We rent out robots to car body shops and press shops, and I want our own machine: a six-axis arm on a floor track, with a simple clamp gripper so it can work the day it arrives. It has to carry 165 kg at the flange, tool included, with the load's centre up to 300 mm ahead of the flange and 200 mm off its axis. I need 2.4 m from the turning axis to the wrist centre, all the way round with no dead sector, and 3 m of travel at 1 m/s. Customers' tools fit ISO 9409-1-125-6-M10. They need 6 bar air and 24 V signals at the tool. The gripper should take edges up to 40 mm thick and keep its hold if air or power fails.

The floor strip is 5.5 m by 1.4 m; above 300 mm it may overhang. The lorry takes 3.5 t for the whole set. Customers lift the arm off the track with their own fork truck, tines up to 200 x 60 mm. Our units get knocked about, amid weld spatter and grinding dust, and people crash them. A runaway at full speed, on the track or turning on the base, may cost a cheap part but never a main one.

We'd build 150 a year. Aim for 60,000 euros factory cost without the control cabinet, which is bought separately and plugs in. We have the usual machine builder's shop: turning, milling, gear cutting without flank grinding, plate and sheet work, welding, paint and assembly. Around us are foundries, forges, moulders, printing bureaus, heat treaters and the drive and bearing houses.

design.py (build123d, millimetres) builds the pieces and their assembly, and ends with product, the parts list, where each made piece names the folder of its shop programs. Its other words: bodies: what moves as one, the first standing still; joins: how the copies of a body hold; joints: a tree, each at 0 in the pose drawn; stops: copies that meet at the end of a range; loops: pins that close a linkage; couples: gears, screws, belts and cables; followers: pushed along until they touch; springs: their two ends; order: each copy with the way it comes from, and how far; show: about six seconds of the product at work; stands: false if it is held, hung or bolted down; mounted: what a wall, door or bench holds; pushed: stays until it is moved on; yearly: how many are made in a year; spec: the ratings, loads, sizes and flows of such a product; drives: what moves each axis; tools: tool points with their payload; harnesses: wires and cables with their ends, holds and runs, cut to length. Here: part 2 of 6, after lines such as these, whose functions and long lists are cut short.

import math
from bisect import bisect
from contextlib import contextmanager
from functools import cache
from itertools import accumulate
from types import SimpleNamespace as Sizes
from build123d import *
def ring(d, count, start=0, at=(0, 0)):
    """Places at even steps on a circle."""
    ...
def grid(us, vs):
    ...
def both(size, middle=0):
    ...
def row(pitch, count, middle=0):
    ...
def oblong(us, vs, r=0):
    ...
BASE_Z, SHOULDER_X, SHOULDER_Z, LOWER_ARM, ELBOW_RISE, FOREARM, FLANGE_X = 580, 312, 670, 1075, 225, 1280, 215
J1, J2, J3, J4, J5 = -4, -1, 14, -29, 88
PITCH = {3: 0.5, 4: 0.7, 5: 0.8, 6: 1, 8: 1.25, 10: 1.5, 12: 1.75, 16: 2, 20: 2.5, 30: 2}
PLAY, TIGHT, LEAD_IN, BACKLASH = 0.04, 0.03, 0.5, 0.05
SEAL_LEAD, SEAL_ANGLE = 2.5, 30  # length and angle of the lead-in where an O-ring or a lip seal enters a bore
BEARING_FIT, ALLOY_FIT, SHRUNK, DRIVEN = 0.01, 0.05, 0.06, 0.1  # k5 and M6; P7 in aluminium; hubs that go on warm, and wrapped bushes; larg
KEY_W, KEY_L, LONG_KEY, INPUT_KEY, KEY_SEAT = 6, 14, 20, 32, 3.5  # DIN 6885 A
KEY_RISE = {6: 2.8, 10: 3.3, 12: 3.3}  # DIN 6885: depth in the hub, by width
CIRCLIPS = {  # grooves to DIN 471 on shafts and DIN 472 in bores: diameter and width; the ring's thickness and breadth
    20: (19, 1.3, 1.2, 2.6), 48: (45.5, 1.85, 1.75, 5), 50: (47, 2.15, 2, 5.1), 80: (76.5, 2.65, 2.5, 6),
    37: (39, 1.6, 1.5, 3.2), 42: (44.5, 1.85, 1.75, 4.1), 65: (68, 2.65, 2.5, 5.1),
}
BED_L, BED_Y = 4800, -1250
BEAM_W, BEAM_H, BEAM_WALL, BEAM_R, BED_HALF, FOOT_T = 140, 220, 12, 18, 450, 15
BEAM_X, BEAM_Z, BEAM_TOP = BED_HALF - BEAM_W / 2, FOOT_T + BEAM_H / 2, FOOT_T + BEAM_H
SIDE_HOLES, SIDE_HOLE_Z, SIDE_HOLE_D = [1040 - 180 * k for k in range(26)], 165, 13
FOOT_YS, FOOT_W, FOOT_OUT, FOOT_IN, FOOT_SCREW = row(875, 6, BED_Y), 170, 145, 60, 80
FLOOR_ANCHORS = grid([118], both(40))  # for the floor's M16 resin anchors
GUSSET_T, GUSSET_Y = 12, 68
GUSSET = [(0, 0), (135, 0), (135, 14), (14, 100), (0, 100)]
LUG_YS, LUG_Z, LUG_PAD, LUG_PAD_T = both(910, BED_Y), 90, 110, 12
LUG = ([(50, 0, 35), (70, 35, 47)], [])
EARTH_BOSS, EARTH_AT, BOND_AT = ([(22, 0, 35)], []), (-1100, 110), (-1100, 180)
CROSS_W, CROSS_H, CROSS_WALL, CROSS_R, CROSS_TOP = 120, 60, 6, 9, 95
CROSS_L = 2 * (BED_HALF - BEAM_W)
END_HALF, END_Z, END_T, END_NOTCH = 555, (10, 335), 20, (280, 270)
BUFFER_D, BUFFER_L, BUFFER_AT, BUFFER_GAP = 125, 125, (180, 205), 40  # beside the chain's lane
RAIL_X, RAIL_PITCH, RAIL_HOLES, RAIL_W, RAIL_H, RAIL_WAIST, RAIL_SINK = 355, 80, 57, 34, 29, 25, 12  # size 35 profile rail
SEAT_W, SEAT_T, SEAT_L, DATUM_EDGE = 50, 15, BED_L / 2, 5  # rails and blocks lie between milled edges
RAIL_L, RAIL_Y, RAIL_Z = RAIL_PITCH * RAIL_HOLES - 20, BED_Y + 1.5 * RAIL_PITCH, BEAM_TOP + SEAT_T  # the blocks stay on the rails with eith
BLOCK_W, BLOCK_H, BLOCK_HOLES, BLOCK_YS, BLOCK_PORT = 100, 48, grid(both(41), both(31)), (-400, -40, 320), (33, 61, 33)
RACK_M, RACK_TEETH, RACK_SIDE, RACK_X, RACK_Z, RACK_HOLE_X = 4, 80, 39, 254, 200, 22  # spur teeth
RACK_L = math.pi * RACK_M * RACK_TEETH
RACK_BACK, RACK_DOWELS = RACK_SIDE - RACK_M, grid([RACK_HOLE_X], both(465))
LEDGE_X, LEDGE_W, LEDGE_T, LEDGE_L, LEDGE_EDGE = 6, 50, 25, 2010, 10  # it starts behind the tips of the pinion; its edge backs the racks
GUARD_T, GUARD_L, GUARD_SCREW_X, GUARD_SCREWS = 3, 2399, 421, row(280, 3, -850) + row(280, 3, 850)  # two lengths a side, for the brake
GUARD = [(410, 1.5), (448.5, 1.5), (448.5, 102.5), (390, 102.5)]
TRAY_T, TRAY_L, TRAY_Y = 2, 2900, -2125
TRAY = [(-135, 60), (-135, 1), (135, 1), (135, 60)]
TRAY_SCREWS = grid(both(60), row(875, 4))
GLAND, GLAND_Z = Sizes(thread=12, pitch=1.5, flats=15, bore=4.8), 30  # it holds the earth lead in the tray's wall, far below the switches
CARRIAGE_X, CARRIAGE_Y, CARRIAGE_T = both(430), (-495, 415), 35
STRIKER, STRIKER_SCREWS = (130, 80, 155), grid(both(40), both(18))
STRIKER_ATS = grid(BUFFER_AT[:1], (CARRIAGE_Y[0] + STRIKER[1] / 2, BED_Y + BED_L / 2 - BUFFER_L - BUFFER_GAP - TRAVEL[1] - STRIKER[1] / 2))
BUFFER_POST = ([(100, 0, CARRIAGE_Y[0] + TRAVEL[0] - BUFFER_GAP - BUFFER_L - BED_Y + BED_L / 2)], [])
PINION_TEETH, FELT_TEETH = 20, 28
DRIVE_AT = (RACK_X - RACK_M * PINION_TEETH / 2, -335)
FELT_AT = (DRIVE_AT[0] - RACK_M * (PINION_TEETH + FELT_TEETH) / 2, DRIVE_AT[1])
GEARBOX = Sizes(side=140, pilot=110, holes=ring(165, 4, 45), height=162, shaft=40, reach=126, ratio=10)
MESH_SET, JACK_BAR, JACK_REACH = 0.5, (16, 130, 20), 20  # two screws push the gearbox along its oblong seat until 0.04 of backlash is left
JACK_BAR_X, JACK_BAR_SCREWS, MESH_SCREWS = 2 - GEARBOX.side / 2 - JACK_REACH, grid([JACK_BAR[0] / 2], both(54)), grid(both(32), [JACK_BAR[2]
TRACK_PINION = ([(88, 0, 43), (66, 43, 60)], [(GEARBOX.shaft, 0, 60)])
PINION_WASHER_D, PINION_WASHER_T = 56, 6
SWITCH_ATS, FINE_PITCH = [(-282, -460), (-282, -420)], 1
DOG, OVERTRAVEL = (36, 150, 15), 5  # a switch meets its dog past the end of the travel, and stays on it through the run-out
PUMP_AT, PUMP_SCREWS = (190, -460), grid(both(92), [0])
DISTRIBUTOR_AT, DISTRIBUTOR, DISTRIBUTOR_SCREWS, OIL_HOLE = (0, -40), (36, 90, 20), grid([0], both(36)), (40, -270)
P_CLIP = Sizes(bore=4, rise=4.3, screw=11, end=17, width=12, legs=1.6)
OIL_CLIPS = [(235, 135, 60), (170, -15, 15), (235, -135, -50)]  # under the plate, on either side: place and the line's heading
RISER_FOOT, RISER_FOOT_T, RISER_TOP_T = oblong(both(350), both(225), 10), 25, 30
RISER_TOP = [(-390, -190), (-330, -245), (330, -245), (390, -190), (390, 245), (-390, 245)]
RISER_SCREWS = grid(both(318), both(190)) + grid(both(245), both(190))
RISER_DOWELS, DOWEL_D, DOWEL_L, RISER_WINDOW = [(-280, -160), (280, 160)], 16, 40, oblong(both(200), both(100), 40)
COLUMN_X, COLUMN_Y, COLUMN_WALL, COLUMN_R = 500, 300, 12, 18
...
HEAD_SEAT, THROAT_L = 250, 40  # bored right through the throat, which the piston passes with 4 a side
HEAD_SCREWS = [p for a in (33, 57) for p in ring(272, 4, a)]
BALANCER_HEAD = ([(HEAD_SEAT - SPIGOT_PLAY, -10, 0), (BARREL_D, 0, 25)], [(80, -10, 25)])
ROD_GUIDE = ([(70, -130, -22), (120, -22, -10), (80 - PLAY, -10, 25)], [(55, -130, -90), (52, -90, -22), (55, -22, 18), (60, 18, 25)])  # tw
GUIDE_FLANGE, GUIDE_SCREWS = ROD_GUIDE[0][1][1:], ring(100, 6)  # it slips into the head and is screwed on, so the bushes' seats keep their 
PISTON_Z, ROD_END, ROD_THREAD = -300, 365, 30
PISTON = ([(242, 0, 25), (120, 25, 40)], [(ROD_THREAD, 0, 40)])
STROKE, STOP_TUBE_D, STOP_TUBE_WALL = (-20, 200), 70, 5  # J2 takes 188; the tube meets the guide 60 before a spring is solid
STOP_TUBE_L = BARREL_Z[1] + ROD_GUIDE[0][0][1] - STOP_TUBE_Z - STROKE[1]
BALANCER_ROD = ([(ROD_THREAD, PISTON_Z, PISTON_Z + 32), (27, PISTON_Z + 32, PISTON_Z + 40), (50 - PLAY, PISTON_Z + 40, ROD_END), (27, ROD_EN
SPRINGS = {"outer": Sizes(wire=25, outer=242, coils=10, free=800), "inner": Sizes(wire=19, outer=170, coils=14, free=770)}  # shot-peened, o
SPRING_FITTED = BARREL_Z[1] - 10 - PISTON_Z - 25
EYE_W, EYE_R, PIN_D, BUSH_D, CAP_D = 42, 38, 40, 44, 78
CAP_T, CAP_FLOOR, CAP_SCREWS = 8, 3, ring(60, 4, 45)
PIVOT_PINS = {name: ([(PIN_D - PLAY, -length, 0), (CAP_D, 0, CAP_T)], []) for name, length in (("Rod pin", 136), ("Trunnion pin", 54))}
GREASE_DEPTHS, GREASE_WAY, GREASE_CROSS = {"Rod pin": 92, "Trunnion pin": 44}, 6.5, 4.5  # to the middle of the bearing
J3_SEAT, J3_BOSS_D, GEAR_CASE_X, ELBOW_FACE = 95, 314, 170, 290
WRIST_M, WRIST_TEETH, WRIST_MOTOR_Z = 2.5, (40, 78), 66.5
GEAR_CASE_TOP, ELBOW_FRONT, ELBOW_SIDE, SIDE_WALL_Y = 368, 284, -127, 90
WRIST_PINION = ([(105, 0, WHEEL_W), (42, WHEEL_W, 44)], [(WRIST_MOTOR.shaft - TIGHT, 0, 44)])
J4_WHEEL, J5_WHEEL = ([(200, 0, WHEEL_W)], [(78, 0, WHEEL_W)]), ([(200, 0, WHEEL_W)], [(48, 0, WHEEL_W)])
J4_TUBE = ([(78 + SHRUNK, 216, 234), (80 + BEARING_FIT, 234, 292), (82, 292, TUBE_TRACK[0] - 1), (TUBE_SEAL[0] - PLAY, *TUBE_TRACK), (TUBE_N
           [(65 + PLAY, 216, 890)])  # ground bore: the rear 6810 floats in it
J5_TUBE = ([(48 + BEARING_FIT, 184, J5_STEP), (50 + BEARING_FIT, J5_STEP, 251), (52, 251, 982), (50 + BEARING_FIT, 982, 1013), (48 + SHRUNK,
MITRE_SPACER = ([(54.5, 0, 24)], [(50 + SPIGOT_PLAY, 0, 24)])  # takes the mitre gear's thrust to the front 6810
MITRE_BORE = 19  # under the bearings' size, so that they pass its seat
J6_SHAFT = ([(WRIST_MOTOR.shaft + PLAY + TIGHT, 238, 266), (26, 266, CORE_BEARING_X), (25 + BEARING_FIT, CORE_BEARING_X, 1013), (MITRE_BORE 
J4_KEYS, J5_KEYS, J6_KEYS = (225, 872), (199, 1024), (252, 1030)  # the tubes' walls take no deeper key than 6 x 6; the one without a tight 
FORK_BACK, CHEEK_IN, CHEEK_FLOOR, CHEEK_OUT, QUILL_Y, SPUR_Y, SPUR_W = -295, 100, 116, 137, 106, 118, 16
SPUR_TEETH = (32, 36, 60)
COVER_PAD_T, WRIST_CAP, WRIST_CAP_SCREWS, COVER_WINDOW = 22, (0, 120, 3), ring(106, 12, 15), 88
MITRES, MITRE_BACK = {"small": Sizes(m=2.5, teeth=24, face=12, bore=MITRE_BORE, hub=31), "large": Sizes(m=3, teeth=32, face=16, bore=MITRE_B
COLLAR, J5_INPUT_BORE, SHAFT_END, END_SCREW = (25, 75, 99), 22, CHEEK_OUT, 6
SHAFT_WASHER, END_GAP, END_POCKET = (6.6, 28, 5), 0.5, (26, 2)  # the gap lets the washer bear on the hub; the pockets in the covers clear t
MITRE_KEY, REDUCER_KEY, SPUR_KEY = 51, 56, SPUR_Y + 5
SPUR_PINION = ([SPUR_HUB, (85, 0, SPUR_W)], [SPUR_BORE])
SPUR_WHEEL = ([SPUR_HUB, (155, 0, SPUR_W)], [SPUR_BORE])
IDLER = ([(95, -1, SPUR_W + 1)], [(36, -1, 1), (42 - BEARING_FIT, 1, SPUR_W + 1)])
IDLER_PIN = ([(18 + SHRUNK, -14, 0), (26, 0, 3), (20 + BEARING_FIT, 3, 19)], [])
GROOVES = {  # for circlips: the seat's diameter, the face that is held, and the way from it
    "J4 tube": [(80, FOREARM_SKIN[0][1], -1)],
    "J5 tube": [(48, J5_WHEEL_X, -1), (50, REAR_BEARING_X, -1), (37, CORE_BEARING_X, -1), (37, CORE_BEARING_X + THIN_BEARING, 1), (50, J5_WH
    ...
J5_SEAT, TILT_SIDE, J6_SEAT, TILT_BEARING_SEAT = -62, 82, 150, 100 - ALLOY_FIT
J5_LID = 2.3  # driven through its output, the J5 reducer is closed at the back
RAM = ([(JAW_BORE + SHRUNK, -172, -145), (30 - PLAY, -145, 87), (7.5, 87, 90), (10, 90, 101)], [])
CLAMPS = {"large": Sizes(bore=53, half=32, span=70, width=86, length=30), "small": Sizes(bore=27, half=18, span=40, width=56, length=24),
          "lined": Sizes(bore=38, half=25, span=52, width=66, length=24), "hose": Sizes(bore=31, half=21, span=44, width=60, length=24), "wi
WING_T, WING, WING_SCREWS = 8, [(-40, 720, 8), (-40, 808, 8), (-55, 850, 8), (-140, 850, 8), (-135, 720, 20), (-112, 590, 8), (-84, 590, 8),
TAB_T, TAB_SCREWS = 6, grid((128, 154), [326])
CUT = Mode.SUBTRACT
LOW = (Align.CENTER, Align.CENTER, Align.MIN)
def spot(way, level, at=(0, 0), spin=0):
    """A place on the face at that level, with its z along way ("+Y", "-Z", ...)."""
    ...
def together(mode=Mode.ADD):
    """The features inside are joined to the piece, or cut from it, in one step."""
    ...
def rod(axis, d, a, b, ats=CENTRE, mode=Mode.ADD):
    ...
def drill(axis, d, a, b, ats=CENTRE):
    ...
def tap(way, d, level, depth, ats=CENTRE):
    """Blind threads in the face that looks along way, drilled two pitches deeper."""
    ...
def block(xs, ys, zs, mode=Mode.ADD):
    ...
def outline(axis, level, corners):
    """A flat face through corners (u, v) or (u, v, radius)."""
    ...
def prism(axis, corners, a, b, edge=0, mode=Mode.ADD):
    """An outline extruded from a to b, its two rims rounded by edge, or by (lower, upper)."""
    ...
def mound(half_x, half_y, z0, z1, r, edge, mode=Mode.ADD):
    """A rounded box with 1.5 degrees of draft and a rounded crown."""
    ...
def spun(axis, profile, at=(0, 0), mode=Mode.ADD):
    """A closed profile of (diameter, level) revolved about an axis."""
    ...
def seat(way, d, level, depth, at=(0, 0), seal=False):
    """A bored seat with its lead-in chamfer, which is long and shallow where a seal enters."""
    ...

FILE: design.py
def contour(steps, side):
    """(diameter, z) along steps (diameter, from, to), each proud corner chamfered, and a cone where two steps stand apart; side is 1 outside and -1 in a bore."""
    points = []
    for k, (d, a, b) in enumerate(steps):
        drops = [side * (d - steps[j][0]) / 2 * (steps[j][2] == a or steps[j][1] == b) if 0 <= j < len(steps) else 9 for j in (k - 1, k + 1)]
        first, last = [LEAD_IN if drop >= 2 * LEAD_IN else 0 for drop in drops]
        points += [(d - 2 * side * first, a), (d, a + first)][not first:] + [(d, b - last), (d - 2 * side * last, b)][not last:]
    return points


def turned(outside, inside):
    spun("Z", contour(outside, 1) + (contour(inside, -1)[::-1] or [(0, outside[-1][2]), (0, outside[0][1])]))


def circlip_grooves(name):
    for d, z, way in GROOVES.get(name, ()):
        floor, width = CIRCLIPS[d][:2]
        spun("Z", [c[:2] for c in oblong((floor, 2 * d - floor), (z, z + way * width))], mode=CUT)


def sector(radii, angles):
    """Corners of a lug between two radii and two angles."""
    return [(*ring(2 * r, 1, a)[0], 2) for r, a, _ in oblong(radii, angles)]


def folded(line, t, axis, a, b):
    """Sheet along a middle line, bent to an inside radius of 1.5 t."""
    sides = ([], [])
    for k, p in enumerate(line):
        legs = [(Vector(*line[j + 1]) - Vector(*line[j])).normalized() for j in (max(k - 1, 0), min(k, len(line) - 2))]
        normal = Vector(-(legs[0] + legs[1]).Y, (legs[0] + legs[1]).X) / (1 + legs[0].dot(legs[1]))
        turn = legs[0].cross(legs[1]).Z
        for side, sign in zip(sides, (1, -1)):
            q = Vector(*p) + normal * (sign * t / 2)
            side.append((q.X, q.Y, 0 if abs(turn) < 1e-6 else t * (1.5 if turn * sign > 0 else 2.5)))
    prism(axis, sides[0] + sides[1][::-1], a, b)


def box_tube(axis, w, h, wall, r, a, b):
    prism(axis, oblong(both(w / 2), both(h / 2), r), a, b)
    prism(axis, oblong(both(w / 2 - wall), both(h / 2 - wall), r - wall), a, b, mode=CUT)


def flank(m, teeth):
    """(radius, half the tooth's angle) at the root, and at three points up a 20 degree involute."""
    pitch, pressure = m * teeth / 2, math.radians(20)
    base, root = pitch * math.cos(pressure), pitch - 1.25 * m
    start = max(base, root)
    radii = [root] * (base > root) + [start + (pitch + 1.1 * m - start) * k for k in (0, 0.42, 1)]
    rolls = [math.acos(min(base / r, 1)) for r in radii]
    return [(r, (math.pi * m / 2 - BACKLASH) / (2 * pitch) + math.tan(pressure) - pressure - math.tan(a) + a) for r, a in zip(radii, rolls)]


def tooth_gap(side):
    """The outline of a gap, from one flank's points (x, y) and their mirror image."""
    flanks = [[Vector(x, sign * y) for x, y in side] for sign in (1, -1)]
    lines = [(flanks[0][0], flanks[1][0])] + [(points[-1], (sum(side[-1]), 0)) for points in flanks] + [points[:2] for points in flanks if len(points) > 3]
    return Wire([Edge.make_three_point_arc(*points[-3:]) for points in flanks] + [Edge.make_line(*ends) for ends in lines])


def hobbed(m, teeth, a, b):
    """Cuts the gaps of a spur gear; a tooth stands on +x."""
    gap = tooth_gap([(r * math.cos(math.pi / teeth - half), r * math.sin(math.pi / teeth - half)) for r, half in flank(m, teeth)])
    with PolarLocations(0, teeth, 180 / teeth):
        add(Pos(0, 0, a) * Solid.extrude(Face(gap), (0, 0, b - a)), mode=CUT)


def keyway(bore, width, a, b):
    block((0, bore / 2 + KEY_RISE[width]), both(width / 2), (a, b), CUT)


def key_outline(width, length, z):
    return oblong(both(width / 2), both(length / 2, z), width / 2)


def key_length(shaft, z):
    return KEY_L if shaft not in INNER_HUBS else INPUT_KEY if z == REDUCER_KEY else LONG_KEY


def mitre_blank(gear):
    """Cone distance, the share of it at the toe, and (radius, z) of tip and root at the heel."""
    cone = gear.m * gear.teeth / math.sqrt(2)
    return cone, 1 - gear.face / cone, [((cone + h) / math.sqrt(2), (cone - h) / math.sqrt(2)) for h in (gear.m, -1.6 * gear.m)]


def mitre_toe(name):
    _, toe, heel = mitre_blank(MITRES[name])
    return toe * heel[1][1]


def key_floor(steps, z):
    return next(round(d) for d, a, b in steps[0] if a < z < b) / 2 - KEY_SEAT


def fitted_key(shaft, width, a, b):
    """The key that a bought shaft comes with."""
    prism("X", key_outline(width, b - a, (a + b) / 2), 0, shaft / 2 + KEY_RISE[width] - 0.3)


def cast_section(x, y0, y1, z0, z1, n, mid):
    """A full oval across X, both halves leaning in from the parting at mid."""
    y, half, edges = (y0 + y1) / 2, (y1 - y0) / 2, []
    for high in (z1 - mid, z0 - mid):
        lean, turns = 0.05 * abs(high), [k * math.pi / 400 for k in range(401)]
        rise = [math.sin(t) ** (2 / n) if 0 < k < 400 else 0 for k, t in enumerate(turns)]
        fine = [Vector(x, y + (half - lean * r) * math.copysign(abs(math.cos(t)) ** (2 / n), math.cos(t)), mid + high * r) for t, r in zip(turns, rise)]
        run = [0, *accumulate((b - a).length for a, b in zip(fine, fine[1:]))]
        spots = [(bisect(run, s := run[-1] * k / 20) - 1, s) for k in range(1, 20)]
        points = [fine[0], *(fine[i] + (fine[i + 1] - fine[i]) * ((s - run[i]) / (run[i + 1] - run[i])) for i, s in spots), fine[-1]]
        ways = [Vector(0, -lean, way * high).normalized() * (run[-1] / 20) for way in (1, -1)]
        edges.append(Edge.make_spline(points, ways, parameters=list(range(21)), scale=False))
    return Wire(edges)


def eased(rows, count):
    """Rows at even steps of their first number, on curves that pass through the given ones and never overshoot them."""
    rates = [[(v - u) / (b[0] - a[0]) for u, v in zip(a, b)] for a, b in zip(rows, rows[1:])]
    slopes = [rates[0], *([2 * p * q / (p + q) if p * q > 0 else 0 for p, q in zip(a, b)] for a, b in zip(rates, rates[1:])), rates[-1]]
    sections = []
    for i in range(count):
        z = rows[0][0] + (rows[-1][0] - rows[0][0]) * i / (count - 1)
        k = min(bisect([r[0] for r in rows], z), len(rows) - 1) - 1
        h = rows[k + 1][0] - rows[k][0]
        t = (z - rows[k][0]) / h
        sections.append([(1 + 2 * t) * (1 - t) ** 2 * a + t * (1 - t) ** 2 * h * p + t * t * (3 - 2 * t) * b + t * t * (t - 1) * h * q for a, b, p, q in zip(rows[k], rows[k + 1], slopes[k], slopes[k + 1])])
    return sections


def flowing(rows, wall=0, count=18):
    """A smooth body up z through rows (z, x0, x1, y0, y1, fullness, parting); with wall, the room inside it."""
    rows = [(z, x0 + wall, x1 - wall, y0 + wall, y1 - wall, n, mid) for z, x0, x1, y0, y1, n, mid in rows]
    return Solid.make_loft([Plane((0, 0, 0), (0, 0, 1), (0, 1, 0)) * cast_section(*s) for s in eased(rows, count)])


def blended(axis, rows, count=12, wall=0):
    """A smooth body along an axis through rounded oblongs (level, u0, u1, v0, v1, radius); with wall, the room inside it.
    Four radii go round the corners from (u0, v0) by way of (u1, v0)."""
    wires = []
    for level, u0, u1, v0, v1, *radii in eased(rows, count):
        corners = oblong((u0 + wall, u1 - wall), (v0 + wall, v1 - wall))
        wires.append(outline(axis, level, [(u, v, r - wall) for (u, v, _), r in zip(corners, radii * 4)]).outer_wire())
    return Solid.make_loft(wires)


def about(at, places):
    return [(at[0] + u, at[1] + v) for u, v in places]


WORLD = Location()
BASE = Pos(0, 0, BASE_Z)
TURRET = BASE * Rot(0, 0, 180 + J1)
ARM = TURRET * Pos(SHOULDER_X, 0, SHOULDER_Z) * Rot(0, J2, 0)
ELBOW = ARM * Pos(0, 0, LOWER_ARM) * Rot(0, -J3, 0)
TUBE = ELBOW * Pos(0, 0, ELBOW_RISE)
FORK = TUBE * Pos(FOREARM, 0, 0) * Rot(J4, 0, 0)
TILT = FORK * Rot(0, J5, 0)
TOOL = TILT * Pos(FLANGE_X, 0, 0)


def where(frame, x=0, y=0, z=0):
    return (frame * Pos(x, y, z)).position


def toward(frame, x=0, y=0, z=0):
    return (where(frame, x, y, z) - frame.position).normalized()


PIVOT, ROD_EYE = where(TURRET, TRUNNION[0], BALANCER_Y, TRUNNION[1]), where(ARM, ROD_PIN_AT[0], BALANCER_Y, ROD_PIN_AT[1])
BALANCER = Location(Plane(PIVOT, toward(TURRET, y=1), ROD_EYE - PIVOT))
EYE_Z = (ROD_EYE - PIVOT).length

# Clamp seats: size, the face's way and level, the place on it, and the turn of the screws' line
CLAMP_SEATS = {
    "deck": ("small", "+Z", 0, (-160, -300), 90),
    "ear inside": ("large", "-Y", EAR_YS[0][0], (72, 485), 90),
    "table rear": ("small", "+Z", TABLE_Z[1], (-235, 150), 55),
    "horn": ("lined", "-Y", HORN_BACK, (-20, 868), 90),
    "ear rear": ("small", "+Y", EAR_YS[0][1], (-170, 465), 80),
    "ear": ("large", "+Y", EAR_YS[0][1], (45, 520), 110),
    "arm low": ("large", "+Y", ARM_FACE, (COVER_X, 272), 0),
    "arm high": ("large", "+Y", ARM_FACE, (COVER_X - 10, 842), -16),
    "cover": ("large", "+Y", ARM_FACE + 68, (COVER_X, 372), 0),
    "wing": ("wing", "+Y", ARM_FACE + WING_T, (-95, 828), -10),
    "elbow side": ("large", "+Y", SIDE_WALL_Y, (95, 295), 90),
    "elbow top": ("lined", "+Y", SIDE_WALL_Y + TAB_T, (186, 386), 0),
    "fork": ("hose", "+Y", CHEEK_OUT + COVER_PAD_T, (-168, 26), 90),
}


def clamp_holes(name):
    size, way, level, at, spin = CLAMP_SEATS[name]
    return ring(CLAMPS[size].span, 2, -spin if way == "+Y" else spin, at)


def clamp_threads(*names):
    for name in names:
        tap(CLAMP_SEATS[name][1], 6, CLAMP_SEATS[name][2], 13, clamp_holes(name))


def chain_pins(headings):
    steps = [(-LINK_PITCH * math.cos(math.radians(a)), LINK_PITCH * math.sin(math.radians(a))) for a in headings]
    return list(accumulate(steps, lambda p, s: (p[0] + s[0], p[1] + s[1]), initial=CHAIN_START))


PINS = chain_pins(LINK_HEADINGS)


# ======== Turned pieces and spur gears
@cache
def make_turned(name):
    with BuildPart() as piece:
        turned(*TURNED[name])
        circlip_grooves(name)
    return piece.part


@cache
def make_shaft(name):
    steps, keys = SHAFTS[name]
    with BuildPart() as shaft:
        turned(*steps)
        circlip_grooves(name)
        for z in keys:
            prism("X", key_outline(KEY_W, key_length(name, z), z), key_floor(steps, z), key_floor(steps, z) + KEY_W, mode=CUT)
        if name in INNER_HUBS:
            tap("-Z", END_SCREW, steps[0][0][1], 16)
    return shaft.part


@cache
def make_gear(name):
    steps, m, teeth, key = GEARS[name]
    with BuildPart() as gear:
        turned(*steps)
        circlip_grooves(name)
        hobbed(m, teeth, *max(steps[0])[1:])
        if key:
            keyway(steps[1][0][0], key, *steps[1][0][1:])
        if name == "Centre gear":
            drill("Z", 9, 0, 24, CENTRE_SCREWS)
            drill("Z", 15, 15, 24, CENTRE_SCREWS)
    return gear.part


TURNED = {"Lifting lug": LUG, "Cable pipe": CABLE_PIPE, "Piston": PISTON, "Balancer rod": BALANCER_ROD, "Idler pin": IDLER_PIN, "Ram": RAM, "Mitre spacer": MITRE_SPACER}
INNER_HUBS = {  # on the cross shafts: the hub's bore and free face, the end of its seat, and its key
    "Cross shaft": (MITRE_BORE, mitre_toe("small"), MITRE_BACK + END_GAP, MITRE_KEY),
    "Short cross shaft": (MITRE_BORE, mitre_toe("large"), MITRE_BACK + END_GAP, MITRE_KEY),
    "J5 input shaft": (J5_INPUT_BORE, J5_LID - J5_SEAT - REDUCERS[5].back, COLLAR[1], REDUCER_KEY),
}
SHAFTS = {"J4 tube": (J4_TUBE, J4_KEYS), "J5 tube": (J5_TUBE, J5_KEYS), "J6 shaft": (J6_SHAFT, J6_KEYS)}
for name, (bore, face, shoulder, z) in INNER_HUBS.items():
    seats = [(bore + TIGHT, round(face + END_GAP), shoulder), (20 + BEARING_FIT, shoulder, COLLAR[1]), COLLAR, (20 + BEARING_FIT, COLLAR[2], SHAFT_END)]
    SHAFTS[name] = (([step for step in seats if step[1] < step[2]], []), (z, SPUR_KEY))
GEARS = {  # blank, module, teeth, key
    "Track pinion": (TRACK_PINION, RACK_M, PINION_TEETH, 12),
    "J1 pinion": (J1_PINION, J1_M, J1_TEETH[0], MAIN_MOTOR.key),
    "Centre gear": (CENTRE_GEAR, J1_M, J1_TEETH[1], 0),
    "Wrist pinion": (WRIST_PINION, WRIST_M, WRIST_TEETH[0], KEY_W),
    "J4 wheel": (J4_WHEEL, WRIST_M, WRIST_TEETH[1], KEY_W),
    "J5 wheel": (J5_WHEEL, WRIST_M, WRIST_TEETH[1], KEY_W),
    "Spur pinion": (SPUR_PINION, WRIST_M, SPUR_TEETH[0], KEY_W),
    "Idler": (IDLER, WRIST_M, SPUR_TEETH[1], 0),
    "Spur wheel": (SPUR_WHEEL, WRIST_M, SPUR_TEETH[2], KEY_W),
}


# ======== Bed
@cache
def make_beam(side):
    with BuildPart() as beam:
        box_tube("Y", BEAM_W, BEAM_H, BEAM_WALL, BEAM_R, *both(BED_L / 2))
        drill("X", SIDE_HOLE_D, 0, side * BEAM_W, [(y - BED_Y, SIDE_HOLE_Z - BEAM_Z) for y in SIDE_HOLES])
        drill("Z", 6, 0, BEAM_H, [(side * (GUARD_SCREW_X - BEAM_X), middle + y) for middle in both(BED_L / 4) for y in GUARD_SCREWS])
        if side < 0:
            drill("X", 8, 0, BEAM_W, about((-BED_Y, -BEAM_Z), [BOND_AT]))
    return beam.part


@cache
def make_cross_member():
    with BuildPart() as member:
        box_tube("X", CROSS_W, CROSS_H, CROSS_WALL, CROSS_R, *both(CROSS_L / 2))
        drill("Z", 6, 0, CROSS_H, grid(both(60, CHAIN_X), [0]))
    return member.part


@cache
def make_end_plate(hole=12):
    with BuildPart() as plate:
        prism("Y", oblong(both(END_HALF), END_Z, 8), *both(END_T / 2))
        prism("Y", oblong(both(END_NOTCH[0]), (END_NOTCH[1], 2 * END_Z[1]), 20), *both(END_T), mode=CUT)
        drill("Y", hole, *both(END_T), [BUFFER_AT])
    return plate.part


def make_post_end_plate():
    return make_end_plate(hole=13.5)  # clears the screw of the buffer post


@cache
def make_foot_plate():
    with BuildPart() as foot:
        prism("Z", oblong((-FOOT_IN, FOOT_OUT), both(FOOT_W / 2), 5), 0, FOOT_T)
        drill("Z", 20, 0, FOOT_T, [(FOOT_SCREW, 0)])
        drill("Z", 18, 0, FOOT_T, FLOOR_ANCHORS)
    return foot.part


@cache
def make_gusset():
    with BuildPart() as gusset:
        prism("Y", GUSSET, *both(GUSSET_T / 2))
    return gusset.part


@cache
def make_lug_pad():
    with BuildPart() as pad:
        prism("Z", oblong(both(LUG_PAD / 2), both(LUG_PAD / 2), 4), 0, LUG_PAD_T)
    return pad.part


@cache
def make_earth_boss():
    with BuildPart() as boss:
        turned(*EARTH_BOSS)
        tap("+Z", 8, EARTH_BOSS[0][0][2], 12)
    return boss.part


@cache
def make_buffer_post():
    with BuildPart() as post:
        turned(*BUFFER_POST)
        tap("+Z", 12, BUFFER_POST[0][0][2], 24)
        tap("-Z", 12, 0, 24)
    return post.part


@cache
def make_rail_seat():
    with BuildPart() as bar:
        block(both(SEAT_W / 2), (0, SEAT_L), (0, SEAT_T + DATUM_EDGE))
        block(both(RAIL_W / 2 + PLAY), (0, SEAT_L), (SEAT_T, SEAT_T + DATUM_EDGE), CUT)
        drill("Z", 8, 0, SEAT_T, [(0, y) for y in row(RAIL_PITCH, RAIL_HOLES, RAIL_Y - BED_Y) if y > 0])
    return bar.part


LEDGE_DOWELS = [at for y in both(RACK_L / 2) for at in about((0, y), RACK_DOWELS)]


@cache
def make_rack_ledge():
    with BuildPart() as bar:
        block((LEDGE_X, LEDGE_X + LEDGE_W), both(LEDGE_L / 2), (-LEDGE_T, LEDGE_EDGE))
        block((LEDGE_X, RACK_BACK), both(LEDGE_L / 2), (0, LEDGE_EDGE), CUT)
        for at in LEDGE_DOWELS:
            seat("+Z", 8, 0, LEDGE_T, at)
        drill("Z", 8, -LEDGE_T, 0, grid([RACK_HOLE_X], row(RACK_L / 8, 16)))
    return bar.part


@cache
def make_switch_dog():
    with BuildPart() as dog:
        prism("Z", oblong((0, DOG[0]), both(DOG[1] / 2)), -DOG[2], 0)
    return dog.part


@cache
def make_rail_guard():
    with BuildPart() as guard:
        folded(GUARD, GUARD_T, "Y", *both(GUARD_L / 2))
        drill("Z", 6.6, 0, GUARD_T, grid([GUARD_SCREW_X], GUARD_SCREWS))
        drill("Z", 13, 50, 110, grid([GUARD_SCREW_X], GUARD_SCREWS))  # the driver's way in
    return guard.part


@cache
def make_chain_tray():
    with BuildPart() as tray:
        folded(TRAY, TRAY_T, "Y", *both(TRAY_L / 2))
        drill("Z", 6.6, 0, TRAY_T, TRAY_SCREWS)
        drill("X", GLAND.thread + 0.3, *both(TRAY_T, TRAY[0][0]), [(BOND_AT[0] - TRAY_Y, GLAND_Z)])
        drill("Z", 9, 0, TRAY_T, [(v, CHAIN_START[0] + u - TRAY_Y) for u, v in ANCHOR_SCREWS] + about((0, INLET_Y - TRAY_Y), INLET_SCREWS))
    return tray.part


def socket_holes(x0, z, a, b, lanes):
    """Cut-outs for the air coupling and the heavy-duty sockets."""
    drill("Y", 17, a, b, [(LANES.air - x0, z)])
    for x in lanes:
        socket = SOCKETS[SOCKET_SIZES[x]]
        prism("Y", oblong(both(18, x - x0), both(socket.cut / 2, z), 3), a, b, mode=CUT)
        drill("Y", 4.5, a, b, about((x - x0, z), socket.screws))


@cache
def make_inlet_plate():
    z = CHAIN_START[1] - CROSS_TOP - TRAY_T
    with BuildPart() as plate:
        folded(INLET, INLET_T, "X", *both(INLET_W / 2))
        socket_holes(CHAIN_X, z, *both(INLET_T), SOCKET_SIZES)
        drill("Z", 9, 0, INLET_T, INLET_SCREWS)
    return plate.part


# ======== Carriage and riser
BLOCK_SCREWS = [p for at in grid(both(RAIL_X), BLOCK_YS) for p in about(at, BLOCK_HOLES)]
STRIKER_BOLTS = [p for at in STRIKER_ATS for p in about(at, STRIKER_SCREWS)]
BLOCK_WAYS = [both(BLOCK_W / 2 + PLAY, RAIL_X), both(BLOCK_W / 2 + LEAD_IN, -RAIL_X)]  # the rack's side is the datum; the other blocks find their own line
GEARBOX_SEAT = oblong(both(GEARBOX.pilot / 2 + MESH_SET, DRIVE_AT[0]), both(GEARBOX.pilot / 2, DRIVE_AT[1]), GEARBOX.pilot / 2)
JACK_BAR_AT = (DRIVE_AT[0] + JACK_BAR_X, DRIVE_AT[1])
OIL_CLIP_SEATS = [spot("-Z", -CARRIAGE_T, (side * x, y), 90 - side * heading) for side in (-1, 1) for x, y, heading in OIL_CLIPS]


@cache
def make_carriage_plate():
    with BuildPart() as plate:
        prism("Z", oblong(CARRIAGE_X, CARRIAGE_Y, 10), -CARRIAGE_T, 0)
        prism("Z", GEARBOX_SEAT, -CARRIAGE_T, 0, mode=CUT)
        for xs in BLOCK_WAYS:
            block(xs, CARRIAGE_Y, (-CARRIAGE_T, DATUM_EDGE - CARRIAGE_T), CUT)
        for at in RISER_DOWELS:
            seat("+Z", DOWEL_D, 0, CARRIAGE_T, at)
        drill("Z", 17.5, -CARRIAGE_T, 0, STRIKER_BOLTS + [OIL_HOLE])
        drill("Z", 25, -17, 0, STRIKER_BOLTS)
        drill("Z", 6, -CARRIAGE_T, 0, about(DISTRIBUTOR_AT, DISTRIBUTOR_SCREWS))
        drill("Z", 11, -CARRIAGE_T, 0, BLOCK_SCREWS)
        drill("Z", 18, -11, 0, BLOCK_SCREWS)
        drill("Z", 20, -CARRIAGE_T, 0, RISER_SCREWS)
        drill("Z", 12, -CARRIAGE_T, 0, SWITCH_ATS + [FELT_AT])
        drill("Z", 11, -CARRIAGE_T, 0, about(DRIVE_AT, GEARBOX.holes))
        tap("+Z", 8, 0, 18, about((CHAIN_X, STAND_Y), STAND_SCREWS) + about(PUMP_AT, PUMP_SCREWS) + about(JACK_BAR_AT, JACK_BAR_SCREWS))
        tap("-Z", 5, -CARRIAGE_T, 11, [tuple(where(place, P_CLIP.screw))[:2] for place in OIL_CLIP_SEATS])
        clamp_threads("deck")
    return plate.part


@cache
def make_striker():
    with BuildPart() as striker:
        block(both(STRIKER[0] / 2), both(STRIKER[1] / 2), (-STRIKER[2], 0))
        tap("+Z", 16, 0, 32, STRIKER_SCREWS)
    return striker.part


@cache
def make_jack_bar():
    with BuildPart() as bar:
        block((0, JACK_BAR[0]), both(JACK_BAR[1] / 2), (0, JACK_BAR[2]))
        drill("Z", 9, 0, JACK_BAR[2], JACK_BAR_SCREWS)
        drill("X", 8, 0, JACK_BAR[0], MESH_SCREWS)
    return bar.part


@cache
def make_pinion_washer():
    with BuildPart() as washer:
        rod("Z", PINION_WASHER_D, 0, PINION_WASHER_T)
        drill("Z", 17.5, 0, PINION_WASHER_T)
    return washer.part


@cache
def make_riser_foot():
    with BuildPart() as plate:
        prism("Z", RISER_FOOT, 0, RISER_FOOT_T)
        prism("Z", RISER_WINDOW, 0, RISER_FOOT_T, mode=CUT)
        for at in RISER_DOWELS:
            seat("-Z", DOWEL_D, 0, RISER_FOOT_T, at)
        drill("Z", 22, 0, RISER_FOOT_T, RISER_SCREWS)
    return plate.part


@cache
def make_riser_column():
    with BuildPart() as column:
        box_tube("Z", COLUMN_X, COLUMN_Y, COLUMN_WALL, COLUMN_R, 0, COLUMN_H)
    return column.part


@cache
def make_riser_top():
    with BuildPart() as plate:
        prism("Z", [(*c, 10) for c in RISER_TOP], -RISER_TOP_T, 0)
        prism("Z", RISER_WINDOW, -RISER_TOP_T, 0, mode=CUT)
        for at in RISER_DOWELS:
            seat("+Z", DOWEL_D, 0, RISER_TOP_T, at)
        drill("Z", 20, -RISER_TOP_T, 0, BASE_SCREWS)
    return plate.part


@cache
def make_boom():
    with BuildPart() as boom:
        box_tube("X", BOOM_SIDE, BOOM_SIDE, BOOM_WALL, 2 * BOOM_WALL, 0, BOOM_L)
    return boom.part


@cache
def make_boom_tab():
    with BuildPart() as tab:
        prism("Z", BOOM_TAB, 0, BOOM_TAB_T)
        drill("Z", 9, 0, BOOM_TAB_T, BOOM_TAB_HOLES)
    return tab.part


@cache
def make_chain_stand():
    with BuildPart() as stand:
        folded(STAND, STAND_T, "X", *both(LINK_W / 2))
        drill("Z", 9, 0, STAND_T, STAND_SCREWS)
        drill("Z", 8, STAND_H - STAND_T, STAND_H, [(v, PINS[-1][0] + u - STAND_Y) for u, v in ANCHOR_SCREWS])
    return stand.part

# ======== Base
@cache
def base_room():
    with BuildPart() as room:
        for x, y, z in (BASE_WING, BASE_BOX):
            mound(x - BASE_WALL, y - BASE_WALL, -1, z - BASE_WALL, 20, 8)
        spun("Z", [(0, 100), (NECK_D - 36, 100), (NECK_D - 44, BASE_DECK - 6), (NECK_D - 56, BASE_DECK), (0, BASE_DECK)])
        prism("Y", oblong(both(WINDOW[0], PANEL_AT[0]), both(WINDOW[1], PANEL_AT[1]), 10), *both(PANEL_Y + 1))
        prism("Y", oblong(both(25, LANES.power), both(71, PANEL_AT[1]), 4), -PANEL_Y - 1, 30 - PANEL_Y)  # room for the power socket's nuts
    return room.part


@cache
def base_casting():
    with BuildPart() as base:
        extrude(outline("Z", 0, BASE_FOOT), BASE_FOOT_T, dir=(0, 0, 1), taper=2)
        for x, y, z in (BASE_WING, BASE_BOX):
            mound(x, y, 10, z, 20, 8)
        spun("Z", [(0, 150), (NECK_D + 14, 150), (NECK_D + 11, 208), (NECK_D + 2, 216), (NECK_D - 1, BASE_H), (0, BASE_H)])
        prism("Y", oblong(both(PANEL[0], PANEL_AT[0]), both(PANEL[1], PANEL_AT[1]), 8), *both(PANEL_Y))  # frames of the two panels
        prism("X", oblong(both(55, POCKET_AT[0]), both(87, POCKET_AT[1]), 8), *both(POCKET_X))  # pads of the fork pockets
        add(base_room(), mode=CUT)
        extrude(outline("Z", TROUGH_BOSS_Z, TROUGH_BOSS), BASE_WING[2] - TROUGH_BOSS_Z, dir=(0, 0, 1), taper=1.5)  # the stop's trough
        extrude(outline("Z", SLIDER_Z[1] - 34, KEEPER_PAD), 34, dir=(0, 0, 1), taper=1.5)
    return base.part


@cache
def make_base():
    reducer = REDUCERS[1]
    with BuildPart() as base:
        add(base_casting())
        with together(CUT):
            seat("+Z", reducer.out, BASE_H, BASE_H - J1_SEAT + reducer.front)
            seat("-Z", PIPE_SEAT, BASE_DECK, BASE_H - BASE_DECK)
            drill("Z", 17.5, BASE_DECK, BASE_H, reducer.out_holes)
            drill("Z", 8, BASE_DECK, BASE_H, BASE_PORTS)
            tap("-Z", 6, BASE_DECK, 13, HANGER_SCREWS)
            drill("Z", 22, 0, BASE_FOOT_T, BASE_SCREWS)
            for at in RISER_DOWELS:
                seat("-Z", DOWEL_D, 0, BASE_FOOT_T, at)
            prism("Z", TROUGH, *SLIDER_Z, mode=CUT)
            drill("Z", 9, TROUGH_BOSS_Z, SLIDER_Z[0], TROUGH_DRAINS)
            tap("+Z", 12, SLIDER_Z[1], 23, KEEPER_SCREWS)
            tap("-Z", 8, BASE_DECK, 13, [BASE_EARTH])
            for sign, side in zip("+-", (1, -1)):
                tap(sign + "Y", 6, side * PANEL_Y, 12, about(PANEL_AT, PANEL_SCREWS))
                drill("X", 12, side * POCKET_X, side * (POCKET_X - 32), about(POCKET_AT, POCKET_SCREWS))
    return base.part


@cache
def make_cable_hanger():
    with BuildPart() as hanger:
        folded(HANGER, HANGER_T, "Y", *both(HANGER_W / 2))
        drill("Z", 6.6, BASE_DECK - HANGER_T, BASE_DECK, HANGER_SCREWS)
        drill("X", 9, *both(HANGER_T, HANGER_X), grid(both(18), [HANGER_TIE]))
    return hanger.part


@cache
def make_pipe_liner():
    liner, seat_r = PIPE_LINER, CABLE_PIPE[1][0][0] / 2 - PIPE_LINER.glue / 2
    section = [(liner.bore / 2, -liner.length, 2), (seat_r, -liner.length, 1), (seat_r, 0), (liner.rim / 2, 0), (liner.rim / 2, liner.lip, 3), (liner.bore / 2, liner.lip, liner.lip)]
    with BuildPart() as mouth:
        revolve(outline("Y", 0, section), Axis.Z)
    return mouth.part


@cache
def make_stop_post():
    with BuildPart() as post:
        turned(*STOP_POST)
        drill("Z", 9, *POST_Z)
        drill("Z", 14, POST_Z[0], POST_Z[0] + POST_HEAD_ROOM)
    return post.part


@cache
def make_stop_slider():
    rib_x, ends, deck = (SLIDER_X[0], SLIDER_RIB[0]), both(SLIDER_L / 2), SLIDER_Z[1] - SLIDER_PLAY
    with BuildPart() as slider:
        block(SLIDER_X, ends, (SLIDER_Z[0], deck))
        block(rib_x, ends, (deck, SLIDER_RIB[1]))
        block(rib_x, both(SLIDER_LUG[0] / 2), (SLIDER_RIB[1], SLIDER_LUG[1]))
        for way, y in zip(("-Y", "+Y"), ends):
            seat(way, CRUSH_TUBE.d + CRUSH_TUBE.glue, y, CRUSH_TUBE.sink, CRUSH_AT)
    return slider.part


@cache
def make_crush_tube():
    with BuildPart() as tube:
        rod("Z", CRUSH_TUBE.d, -CRUSH_TUBE.sink, CRUSH_TUBE.free)
        drill("Z", CRUSH_TUBE.d - 2 * CRUSH_TUBE.wall, -CRUSH_TUBE.sink, CRUSH_TUBE.free)
    return tube.part


@cache
def make_slider_keeper():
    with BuildPart() as keeper:
        block(KEEPER_X, both(KEEPER_L / 2), (0, KEEPER_T))
        drill("Z", 13.5, 0, KEEPER_T, KEEPER_SCREWS)
    return keeper.part


def panel_blank():
    prism("Y", oblong(both(PANEL[0]), both(PANEL[1]), 8), *both(PANEL_T / 2))
    drill("Y", 6.6, *both(PANEL_T), PANEL_SCREWS)


@cache
def make_connector_panel():
    with BuildPart() as panel:
        panel_blank()
        socket_holes(PANEL_AT[0], 0, *both(PANEL_T), (LANES.power, LANES.signal))
        drill("Y", 8.5, *both(PANEL_T), [BACKUP_AT])
    return panel.part


@cache
def make_battery_panel():
    with BuildPart() as panel:
        panel_blank()
        drill("Y", 3, *both(PANEL_T), about((BOARD_X, 0), BOARD_HOLES))
        drill("Y", 4.5, *both(PANEL_T), about((BATTERY_X, 0), BATTERY_SCREWS))
        prism("Y", oblong(both(38, BATTERY_X), both(38), 6), *both(PANEL_T), mode=CUT)
    return panel.part


@cache
def make_pocket_bar(name):
    xs, zs = POCKET_BARS[name]
    with BuildPart() as bar:
        block(xs, both(POCKET_W / 2), zs)
        if name == "Pocket post":
            tap("+Y", 10, POCKET_W / 2, 18, HEEL_SCREWS)
            tap("-Y", 10, -POCKET_W / 2, 18, HEEL_SCREWS)
    return bar.part


@cache
def make_heel_pad():
    with BuildPart() as pad:
        prism("Y", oblong(*POCKET_BARS["Pocket post"], 2), *both(HEEL_PAD_T / 2))
        drill("Y", 11, *both(HEEL_PAD_T), HEEL_SCREWS)
    return pad.part


@cache
def make_pocket_bracket():
    with BuildPart() as bracket:
        prism("Y", POCKET_BRACKET, *both(POCKET_W / 2))
        drill("X", 13.5, 0, POCKET_BACK, POCKET_SCREWS)
        tap("+Y", 10, POCKET_W / 2, 18, POCKET_LID_SCREWS)
        tap("-Y", 10, -POCKET_W / 2, 18, POCKET_LID_SCREWS)
    return bracket.part


@cache
def make_pocket_lid():
    with BuildPart() as lid:
        prism("Y", POCKET_LID, *both(POCKET_LID_T / 2))
        drill("Y", 11, *both(POCKET_LID_T), HEEL_SCREWS + POCKET_LID_SCREWS)
    return lid.part


# ======== Turret
def stop_seat(k):
    """The face of a J2 stop, looking at the lower arm's ear."""
    return Pos(SHOULDER_X, STOP_Y, SHOULDER_Z) * Rot(0, -STOP_ANGLES[k], 0) * Pos(STOP_R, 0, 0) * Rot(180 * k, 0, 0)


@cache
def turret_room():
    with BuildPart() as room:
        prism("Z", TABLE_POCKET, TABLE_Z[0] - 1, J1_ROOF)
        drill("Z", SKIRT_ROWS[-1][2] + 8, 0, J1_ROOF, [SKIRT_ROWS[-1][1]])
        drill("Z", 584, 0, J1_ROOF)  # wall of the gear room
        prism("Y", FOOT_ROOM, -18, 38)
        rod("Y", CORE_HOLE_D, 0, J2_SEAT, [CORE_HOLE_AT])
        drill("Y", CHEEK_D - 4, *CHEEK_Y, [SHOULDER])
        spun("Z", [(0, 279), (432, 279), (428, J1_SEAT), (360, J1_SEAT), (360, 352), (470, 356), (550, 378), (550, J1_ROOF), (0, J1_ROOF)])
        spun("Y", [(0, -22), (240, -22), (256, -19), (365, -19), (380, -10), (380, 22), (365, 32), (310, 34), (310, J2_SEAT + 1), (0, J2_SEAT + 1)], SHOULDER)
    return room.part


@cache
def turret_casting():
    with BuildPart() as turret:
        loft([Face(Wire.make_circle(d / 2, Plane((*at, z)))) for z, at, d in SKIRT_ROWS])
        pocket = Solid.extrude(outline("X", SKIRT_WEB, SKIRT_POCKET), (SKIRT_WEB, 0, 0))
        add([Rot(0, 0, a) * pocket for a in SKIRT_POCKETS], mode=CUT)  # they leave the skirt's ribs
        spun("Z", SKIRT_RIM)
        revolve(Rot(0, 0, -SKIRT_PAD_ANGLE / 2) * outline("Y", 0, SKIRT_PAD), Axis.Z, SKIRT_PAD_ANGLE)
        rod("Z", POST_BOSS_D, SKIRT_RIM[0][1], SKIRT_ROWS[-1][0], [POST_AT])
        prism("Z", TABLE, *TABLE_Z, edge=(5, TABLE_SHOULDER))
        add(blended("Z", CHEEK_FOOT, 7))
        spun("Y", [(0, CHEEK_Y[1] - 12), (CORE_PLUG.head + 4, CHEEK_Y[1] - 12), (CORE_PLUG.head + 12, 150), (0, 150)], CORE_HOLE_AT, CUT)  # seat of the core plug
        add(blended("X", CHEEK_HORN, 7))
        for k in (0, 1):
            add(stop_seat(k) * blended("X", [(x, *sorted((-1) ** k * y for y in (far, 24)), depth, 0, r, r, 0, 0) for x, far, depth, r in STOP_LUG], 7))
        spun("Y", [(0, CHEEK_Y[0]), (256, CHEEK_Y[0]), (266, CHEEK_BACK), (CHEEK_D - 24, CHEEK_BACK), (CHEEK_D, CHEEK_Y[0] + 17), (CHEEK_D, J2_SEAT - 10),
                   (CHEEK_D - 12, J2_SEAT - 4), (390, J2_SEAT - 4), (382, J2_SEAT), (0, J2_SEAT)], SHOULDER)
        for front, ys, root in zip(EAR_FRONTS, EAR_YS, EAR_ROOTS):
            prism("Y", front + EAR_BACK, *ys, edge=EAR_EDGE)
            add(blended("Z", root, 7))
        with together():
            for y in (EAR_YS[0][0], EAR_YS[1][1]):
                rod("Y", EAR_PAD_D, *both(EAR_PAD_T, y), [TRUNNION])
            rod("Y", GATE_PAD_D, TABLE_PAD_Y - 22, EAR_YS[0][1], [GATE_PAD_AT])
            for x, z in TABLE_PADS:
                prism("Y", oblong(both(46, x), both(16, z)), TABLE_PAD_Y - 22, TABLE_PAD_Y)
            prism("X", oblong(both(24, CHEEK_PLATE_AT[0]), both(40, CHEEK_PLATE_AT[1]), 6), CHEEK_FRONT - 14, CHEEK_FRONT)
            prism("Z", oblong(both(92), both(92, J1_MOTOR_AT[1]), 16), TABLE_Z[1] - 10, J1_MOTOR_Z)
        add(turret_room(), mode=CUT)
    return turret.part


@cache
def make_turret():
    j1, j2 = REDUCERS[1], REDUCERS[2]
    with BuildPart() as turret:
        add(turret_casting())
        with together(CUT):
            seat("-Z", j1.pilot, J1_SEAT, 36, seal=True)
            tap("-Z", j1.screw, J1_SEAT, 23, j1.holes)
            seat("-Z", PIPE_SEAL[1], J1_ROOF, SEAL_LEAD + PIPE_SEAL[2], seal=True)
            drill("Z", 104, 395, TABLE_Z[1])
            seat("+Z", MAIN_MOTOR.pilot, J1_MOTOR_Z, 45, J1_MOTOR_AT, seal=True)
            tap("+Z", MAIN_MOTOR.screw, J1_MOTOR_Z, 20, about(J1_MOTOR_AT, MAIN_MOTOR.holes))
            drill("Z", 8, 395, TABLE_Z[1], TABLE_PORTS)
            seat("+Y", j2.pilot, J2_SEAT, 40, SHOULDER, seal=True)
            tap("+Y", j2.screw, J2_SEAT, 23, about(SHOULDER, j2.holes))
            seat("-Y", MAIN_MOTOR.pilot, CHEEK_Y[0], 35, SHOULDER, seal=True)
            tap("-Y", MAIN_MOTOR.screw, CHEEK_Y[0], 20, about(SHOULDER, MAIN_MOTOR.holes))
            drill("Y", 8, CHEEK_Y[0], 0, CHEEK_PORTS)
            for way, face in (("+Y", EAR_YS[0][1]), ("-Y", EAR_YS[1][0])):
                seat(way, PIN_D, face, 35, TRUNNION)
                tap(way, 5, face, 11, about(TRUNNION, CAP_SCREWS))
            clamp_threads("ear inside", "table rear", "horn", "ear rear", "ear")
            seat("-Z", POST_D, POST_Z[1] - POST_SINK, POST_SINK, POST_AT)
            tap("-Z", 8, POST_Z[1], 21, [POST_AT])
            tap("+Z", 6, TABLE_Z[1], 13, about(SKID_AT, SKID_SCREWS))
            tap("+X", 6, CHEEK_FRONT, 10, about(CHEEK_PLATE_AT, [p[::-1] for p in PAD_SCREWS]))
            tap("+Y", 10, TABLE_PAD_Y, 15, [p for at in TABLE_PADS for p in about(at, grid(row(26, 3), [0]))])
            tap("+Y", 10, EAR_YS[0][1], 15, grid(both(25, -112), [542]) + grid(both(32, 61), [455]) + [(-232, 508)])  # spare fixing holes
        with Locations(*[stop_seat(k) * Pos(*at) * Rot(180, 0, 0) for k in (0, 1) for at in PAD_SCREWS]):
            Cylinder(3, 12, align=LOW, mode=CUT)
            Cylinder(2.5, 15, align=LOW, mode=CUT)
    return turret.part


@cache
def make_cable_skid():
    """It keeps the shoulder's cable loop off the table's edge."""
    with BuildPart() as skid:
        block(both(SKID[0] / 2), both(SKID[1] / 2), (0, SKID[2]))
        drill("Z", 6.6, 0, SKID[2], SKID_SCREWS)
        drill("Z", 11, 10, SKID[2], SKID_SCREWS)
    return skid.part


@cache
def make_cheek_plate():
    with BuildPart() as plate:
        prism("Z", PAD, 0, CHEEK_PLATE_T)
        drill("Z", 6.6, 0, CHEEK_PLATE_T, PAD_SCREWS)
    return plate.part


# ======== Lower arm
@cache
def arm_room():
    with BuildPart() as room:
        add(flowing(ARM_ROWS, ARM_WALL))
        drill("Y", 372, 0, 300)
        drill("Y", 288, 0, 300, [(0, LOWER_ARM)])
        for at in ARM_CORE_HOLES:
            spun("Y", [(0, 60), (84, 60), (90, 150), (0, 150)], at)
    return room.part


@cache
def arm_slot():
    with BuildPart() as slot:
        block((ROD_PIN_AT[0] - ROD_LUG_D, SLOT_FLOOR), both(CORED_SLOT / 2, BALANCER_Y), both(SLOT_L / 2))
        for side in (1, -1):
            drill("Y", ROD_PAD_D, BALANCER_Y + side * ROD_SLOT / 2, BALANCER_Y + side * CORED_SLOT / 2, [ROD_PIN_AT])
        block((ROD_PIN_AT[0], SLOT_FLOOR), both(CORED_SLOT / 2, BALANCER_Y), both(ROD_PAD_GAP / 2, ROD_PIN_AT[1]))
    return slot.part


def boss(d, y0, y1, at):
    """A round boss across the lower arm, with draft from the parting."""
    widest = min(max(ARM_PARTING, y0 + 1), y1 - 1)
    spun("Y", [(0, y0), (d, y0), (d + 5, widest), (d, y1), (0, y1)], at)


ARM_BOSSES = grid(both(COVER_SCREW, COVER_X), (*COVER_SCREW_ZS, BAND_SCREW_Z)) + WING_SCREWS + SPARE_BOSSES


@cache
def arm_casting():
    with BuildPart() as arm:
        add(flowing(ARM_ROWS))
        drill("Y", 330, 0, 300)
        drill("Y", 240, 0, 300, [(0, LOWER_ARM)])
        spun("Y", SHOULDER_HUB)
        spun("Y", ELBOW_HUB, (0, LOWER_ARM))
        boss(ROD_LUG_D - 5, 112, ARM_FACE + 2, ROD_PIN_AT)
        horn = [outline("Y", y, corners) for y, corners in ARM_EAR.items()]  # the ear that meets the stops
        loft(horn[:2])
        loft(horn[1:])
        spun("X", [(0, FRONT_BOSS_X - 20), (34, FRONT_BOSS_X - 20), (22, FRONT_BOSS_X), (0, FRONT_BOSS_X)], FRONT_BOSS)
        extrude(Pos(0, 0, LOWER_ARM) * outline("Y", 140, sector(J3_STOP_RS, J3_LUG)), 140 - J3_STOP_Y[0], dir=(0, -1, 0), taper=1.2)  # the lug that meets J3's stops
        spun("Y", [(0, 15), (64, 15), (50, 104), (40, 110), (0, 110)], ARM_EAR_POCKET, CUT)
        with together():
            for at in ARM_BOSSES + clamp_holes("arm low") + clamp_holes("arm high"):
                boss(22, 218, ARM_FACE, at)
        add(arm_room(), mode=CUT)
        add(arm_slot(), mode=CUT)
    return arm.part


@cache
def make_lower_arm():
    j2, j3, top = REDUCERS[2], REDUCERS[3], (0, LOWER_ARM)
    with BuildPart() as arm:
        add(arm_casting())
        with together(CUT):
            seat("-Y", j2.out, SHOULDER_HUB[0][1], J2_SEAT + j2.front - SHOULDER_HUB[0][1])
            seat("-Y", j3.out, ELBOW_HUB[0][1], J3_SEAT + j3.front - ELBOW_HUB[0][1], top)
            for floor, at in ((J2_SEAT + j2.front, (0, 0)), (J3_SEAT + j3.front, top)):
                drill("Y", GREASE_RECESS[0], floor, floor + GREASE_RECESS[1], [at])
            tap("+Y", 8, ARM_FACE, 12, SPARE_HOLES)
            tap("+X", 8, FRONT_BOSS_X, 10, [FRONT_BOSS])
            spun("Y", [(206, J3_SCREW_Y), (250, J3_SCREW_Y), (250, ARM_FACE), (206, ARM_FACE)], top, CUT)  # groove for the screws' heads
            drill("Y", 13.5, 150, ARM_FACE, j2.out_holes + about(top, j3.out_holes))
            drill("Y", 8, 150, ARM_FACE, ARM_PORTS)
            seat("+Y", PIN_D, ARM_FACE + 2, 145, ROD_PIN_AT)
            tap("+Y", 5, ARM_FACE + 2, 11, about(ROD_PIN_AT, CAP_SCREWS))
            drill("Y", 8, 222, ARM_FACE, ARM_BOSSES + ARM_CORE_HOLES)
            drill("Y", 6, 222, ARM_FACE, clamp_holes("arm low") + clamp_holes("arm high"))
    return arm.part


def hat(middle, length, screws):
    folded(COVER, COVER_T, "Z", *both(length / 2))
    drill("Y", 9, 0, COVER_T, about((0, -middle), grid(both(COVER_SCREW), screws)))


@cache
def make_cable_cover():
    with BuildPart() as cover:
        hat(COVER_Z, COVER_L, COVER_SCREW_ZS)
        drill("Y", 6.6, 60, 70, about((-COVER_X, -COVER_Z), clamp_holes("cover")))
    return cover.part


@cache
def make_cover_band():
    with BuildPart() as band:
        hat(BAND_Z, BAND_L, [BAND_SCREW_Z])
    return band.part


@cache
def make_wing_plate():
    with BuildPart() as wing:
        prism("Y", WING, 0, WING_T)
        drill("Y", 9, 0, WING_T, WING_SCREWS)
        drill("Y", 6, 0, WING_T, clamp_holes("wing"))
    return wing.part


@cache
def make_clamp_half(size):
    clamp = CLAMPS[size]
    with BuildPart() as half:
        prism("Y", [(-clamp.width / 2, 0), (clamp.width / 2, 0), (clamp.width / 2, clamp.half, 2), (-clamp.width / 2, clamp.half, 2)], *both(clamp.length / 2))
        drill("Y", clamp.bore, *both(clamp.length))
        drill("Z", 6.6, 0, clamp.half, ring(clamp.span, 2))
    return half.part


# ======== Balancer
@cache
def barrel_room():
    back, front = BARREL_Z
    with BuildPart() as room:
        spun("Z", [(0, back - 1), (90, back - 1), (90, back + 16), (BARREL_BORE - 24, back + 16), (BARREL_BORE, back + 28), (BARREL_BORE, front - 50), (244, front - 32), (244, front + 1), (0, front + 1)])
    return room.part


@cache
def barrel_casting():
    back, front = BARREL_Z
    with BuildPart() as barrel:
        spun("Z", [(0, back), (BARREL_CAP_D + 4, back), (BARREL_D, back + 4), (BARREL_D, front), (0, front)])
        fillet(barrel.edges().filter_by(GeomType.CIRCLE).sort_by(Axis.Z)[1], 12)
        rod("X", 84, *both(BARREL_BOSS))
        add(barrel_room(), mode=CUT)
    return barrel.part


@cache
def make_balancer_barrel():
    with BuildPart() as barrel:
        add(barrel_casting())
        seat("+Z", HEAD_SEAT, BARREL_Z[1], THROAT_L)
        tap("+Z", 10, BARREL_Z[1], 23, HEAD_SCREWS)
        seat("+X", BUSH_D, BARREL_BOSS, 32)
        seat("-X", BUSH_D, -BARREL_BOSS, 32)
        drill("Z", 12, BARREL_Z[0], BARREL_Z[0] + 20, JACK_SCREWS)
        drill("Z", 6, BARREL_Z[0], BARREL_Z[0] + 20, BARREL_CAP_SCREWS)
    return barrel.part


@cache
def make_barrel_cap():
    with BuildPart() as cap:
        rod("Z", BARREL_CAP_D, 0, BARREL_CAP_T)
        drill("Z", 6.6, 0, BARREL_CAP_T, BARREL_CAP_SCREWS)
    return cap.part


@cache
def make_stop_tube():
    with BuildPart() as tube:
        rod("Z", STOP_TUBE_D, 0, STOP_TUBE_L)
        drill("Z", STOP_TUBE_D - 2 * STOP_TUBE_WALL, 0, STOP_TUBE_L)
    return tube.part


@cache
def make_pivot_pin(name):
    with BuildPart() as pin:
        turned(*PIVOT_PINS[name])
        drill("Z", 5.5, 0, CAP_T, CAP_SCREWS)
        drill("Z", 9.5, CAP_FLOOR, CAP_T, CAP_SCREWS)
        tap("+Z", 8, CAP_T, 16)  # for the grease nipple, or a puller
        drill("Z", GREASE_WAY, -GREASE_DEPTHS[name] - GREASE_CROSS, 0)
        drill("Y", GREASE_CROSS, *both(PIN_D), [(0, -GREASE_DEPTHS[name])])  # across the line of the load
    return pin.part


@cache
def make_balancer_head():
    with BuildPart() as head:
        turned(*BALANCER_HEAD)
        drill("Z", 11, 0, 25, HEAD_SCREWS)
        tap("-Z", 8, GUIDE_FLANGE[1], 16, GUIDE_SCREWS)
    return head.part


@cache
def make_rod_guide():
    with BuildPart() as guide:
        turned(*ROD_GUIDE)
        drill("Z", 9, *GUIDE_FLANGE, GUIDE_SCREWS)
    return guide.part


@cache
def make_spring(which):
    coil = SPRINGS[which]
    with BuildPart() as spring:
        rod("Z", coil.outer, 0, SPRING_FITTED)
        drill("Z", coil.outer - 2 * coil.wire, 0, SPRING_FITTED)
    return spring.part


@cache
def make_rod_eye():
    shank = ROD_END - EYE_Z
    with BuildPart() as eye:
        prism("X", [(-28, shank, 3), (28, shank, 3), (EYE_R, -20, 20), (EYE_R, EYE_R, EYE_R), (-EYE_R, EYE_R, EYE_R), (-EYE_R, -20, 20)], *both(EYE_W / 2))
        seat("+X", BUSH_D, EYE_W / 2, EYE_W)
        seat("-X", BUSH_D, -EYE_W / 2, EYE_W)
        drill("Z", ROD_THREAD, shank, shank + 40)
        drill("Z", ROD_THREAD - PITCH[ROD_THREAD], shank, shank + 47)
    return eye.part


# ======== Elbow and forearm
J4_AT = (0, ELBOW_RISE)


def bumper_seat(k):
    """The face of a J3 stop, looking at the lower arm's lug."""
    return Rot(0, -J3_STOPS[k][0], 0) * Pos(sum(J3_STOP_RS) / 2, sum(J3_STOP_Y) / 2, 0) * Rot(180 - 180 * k, 0, 0)
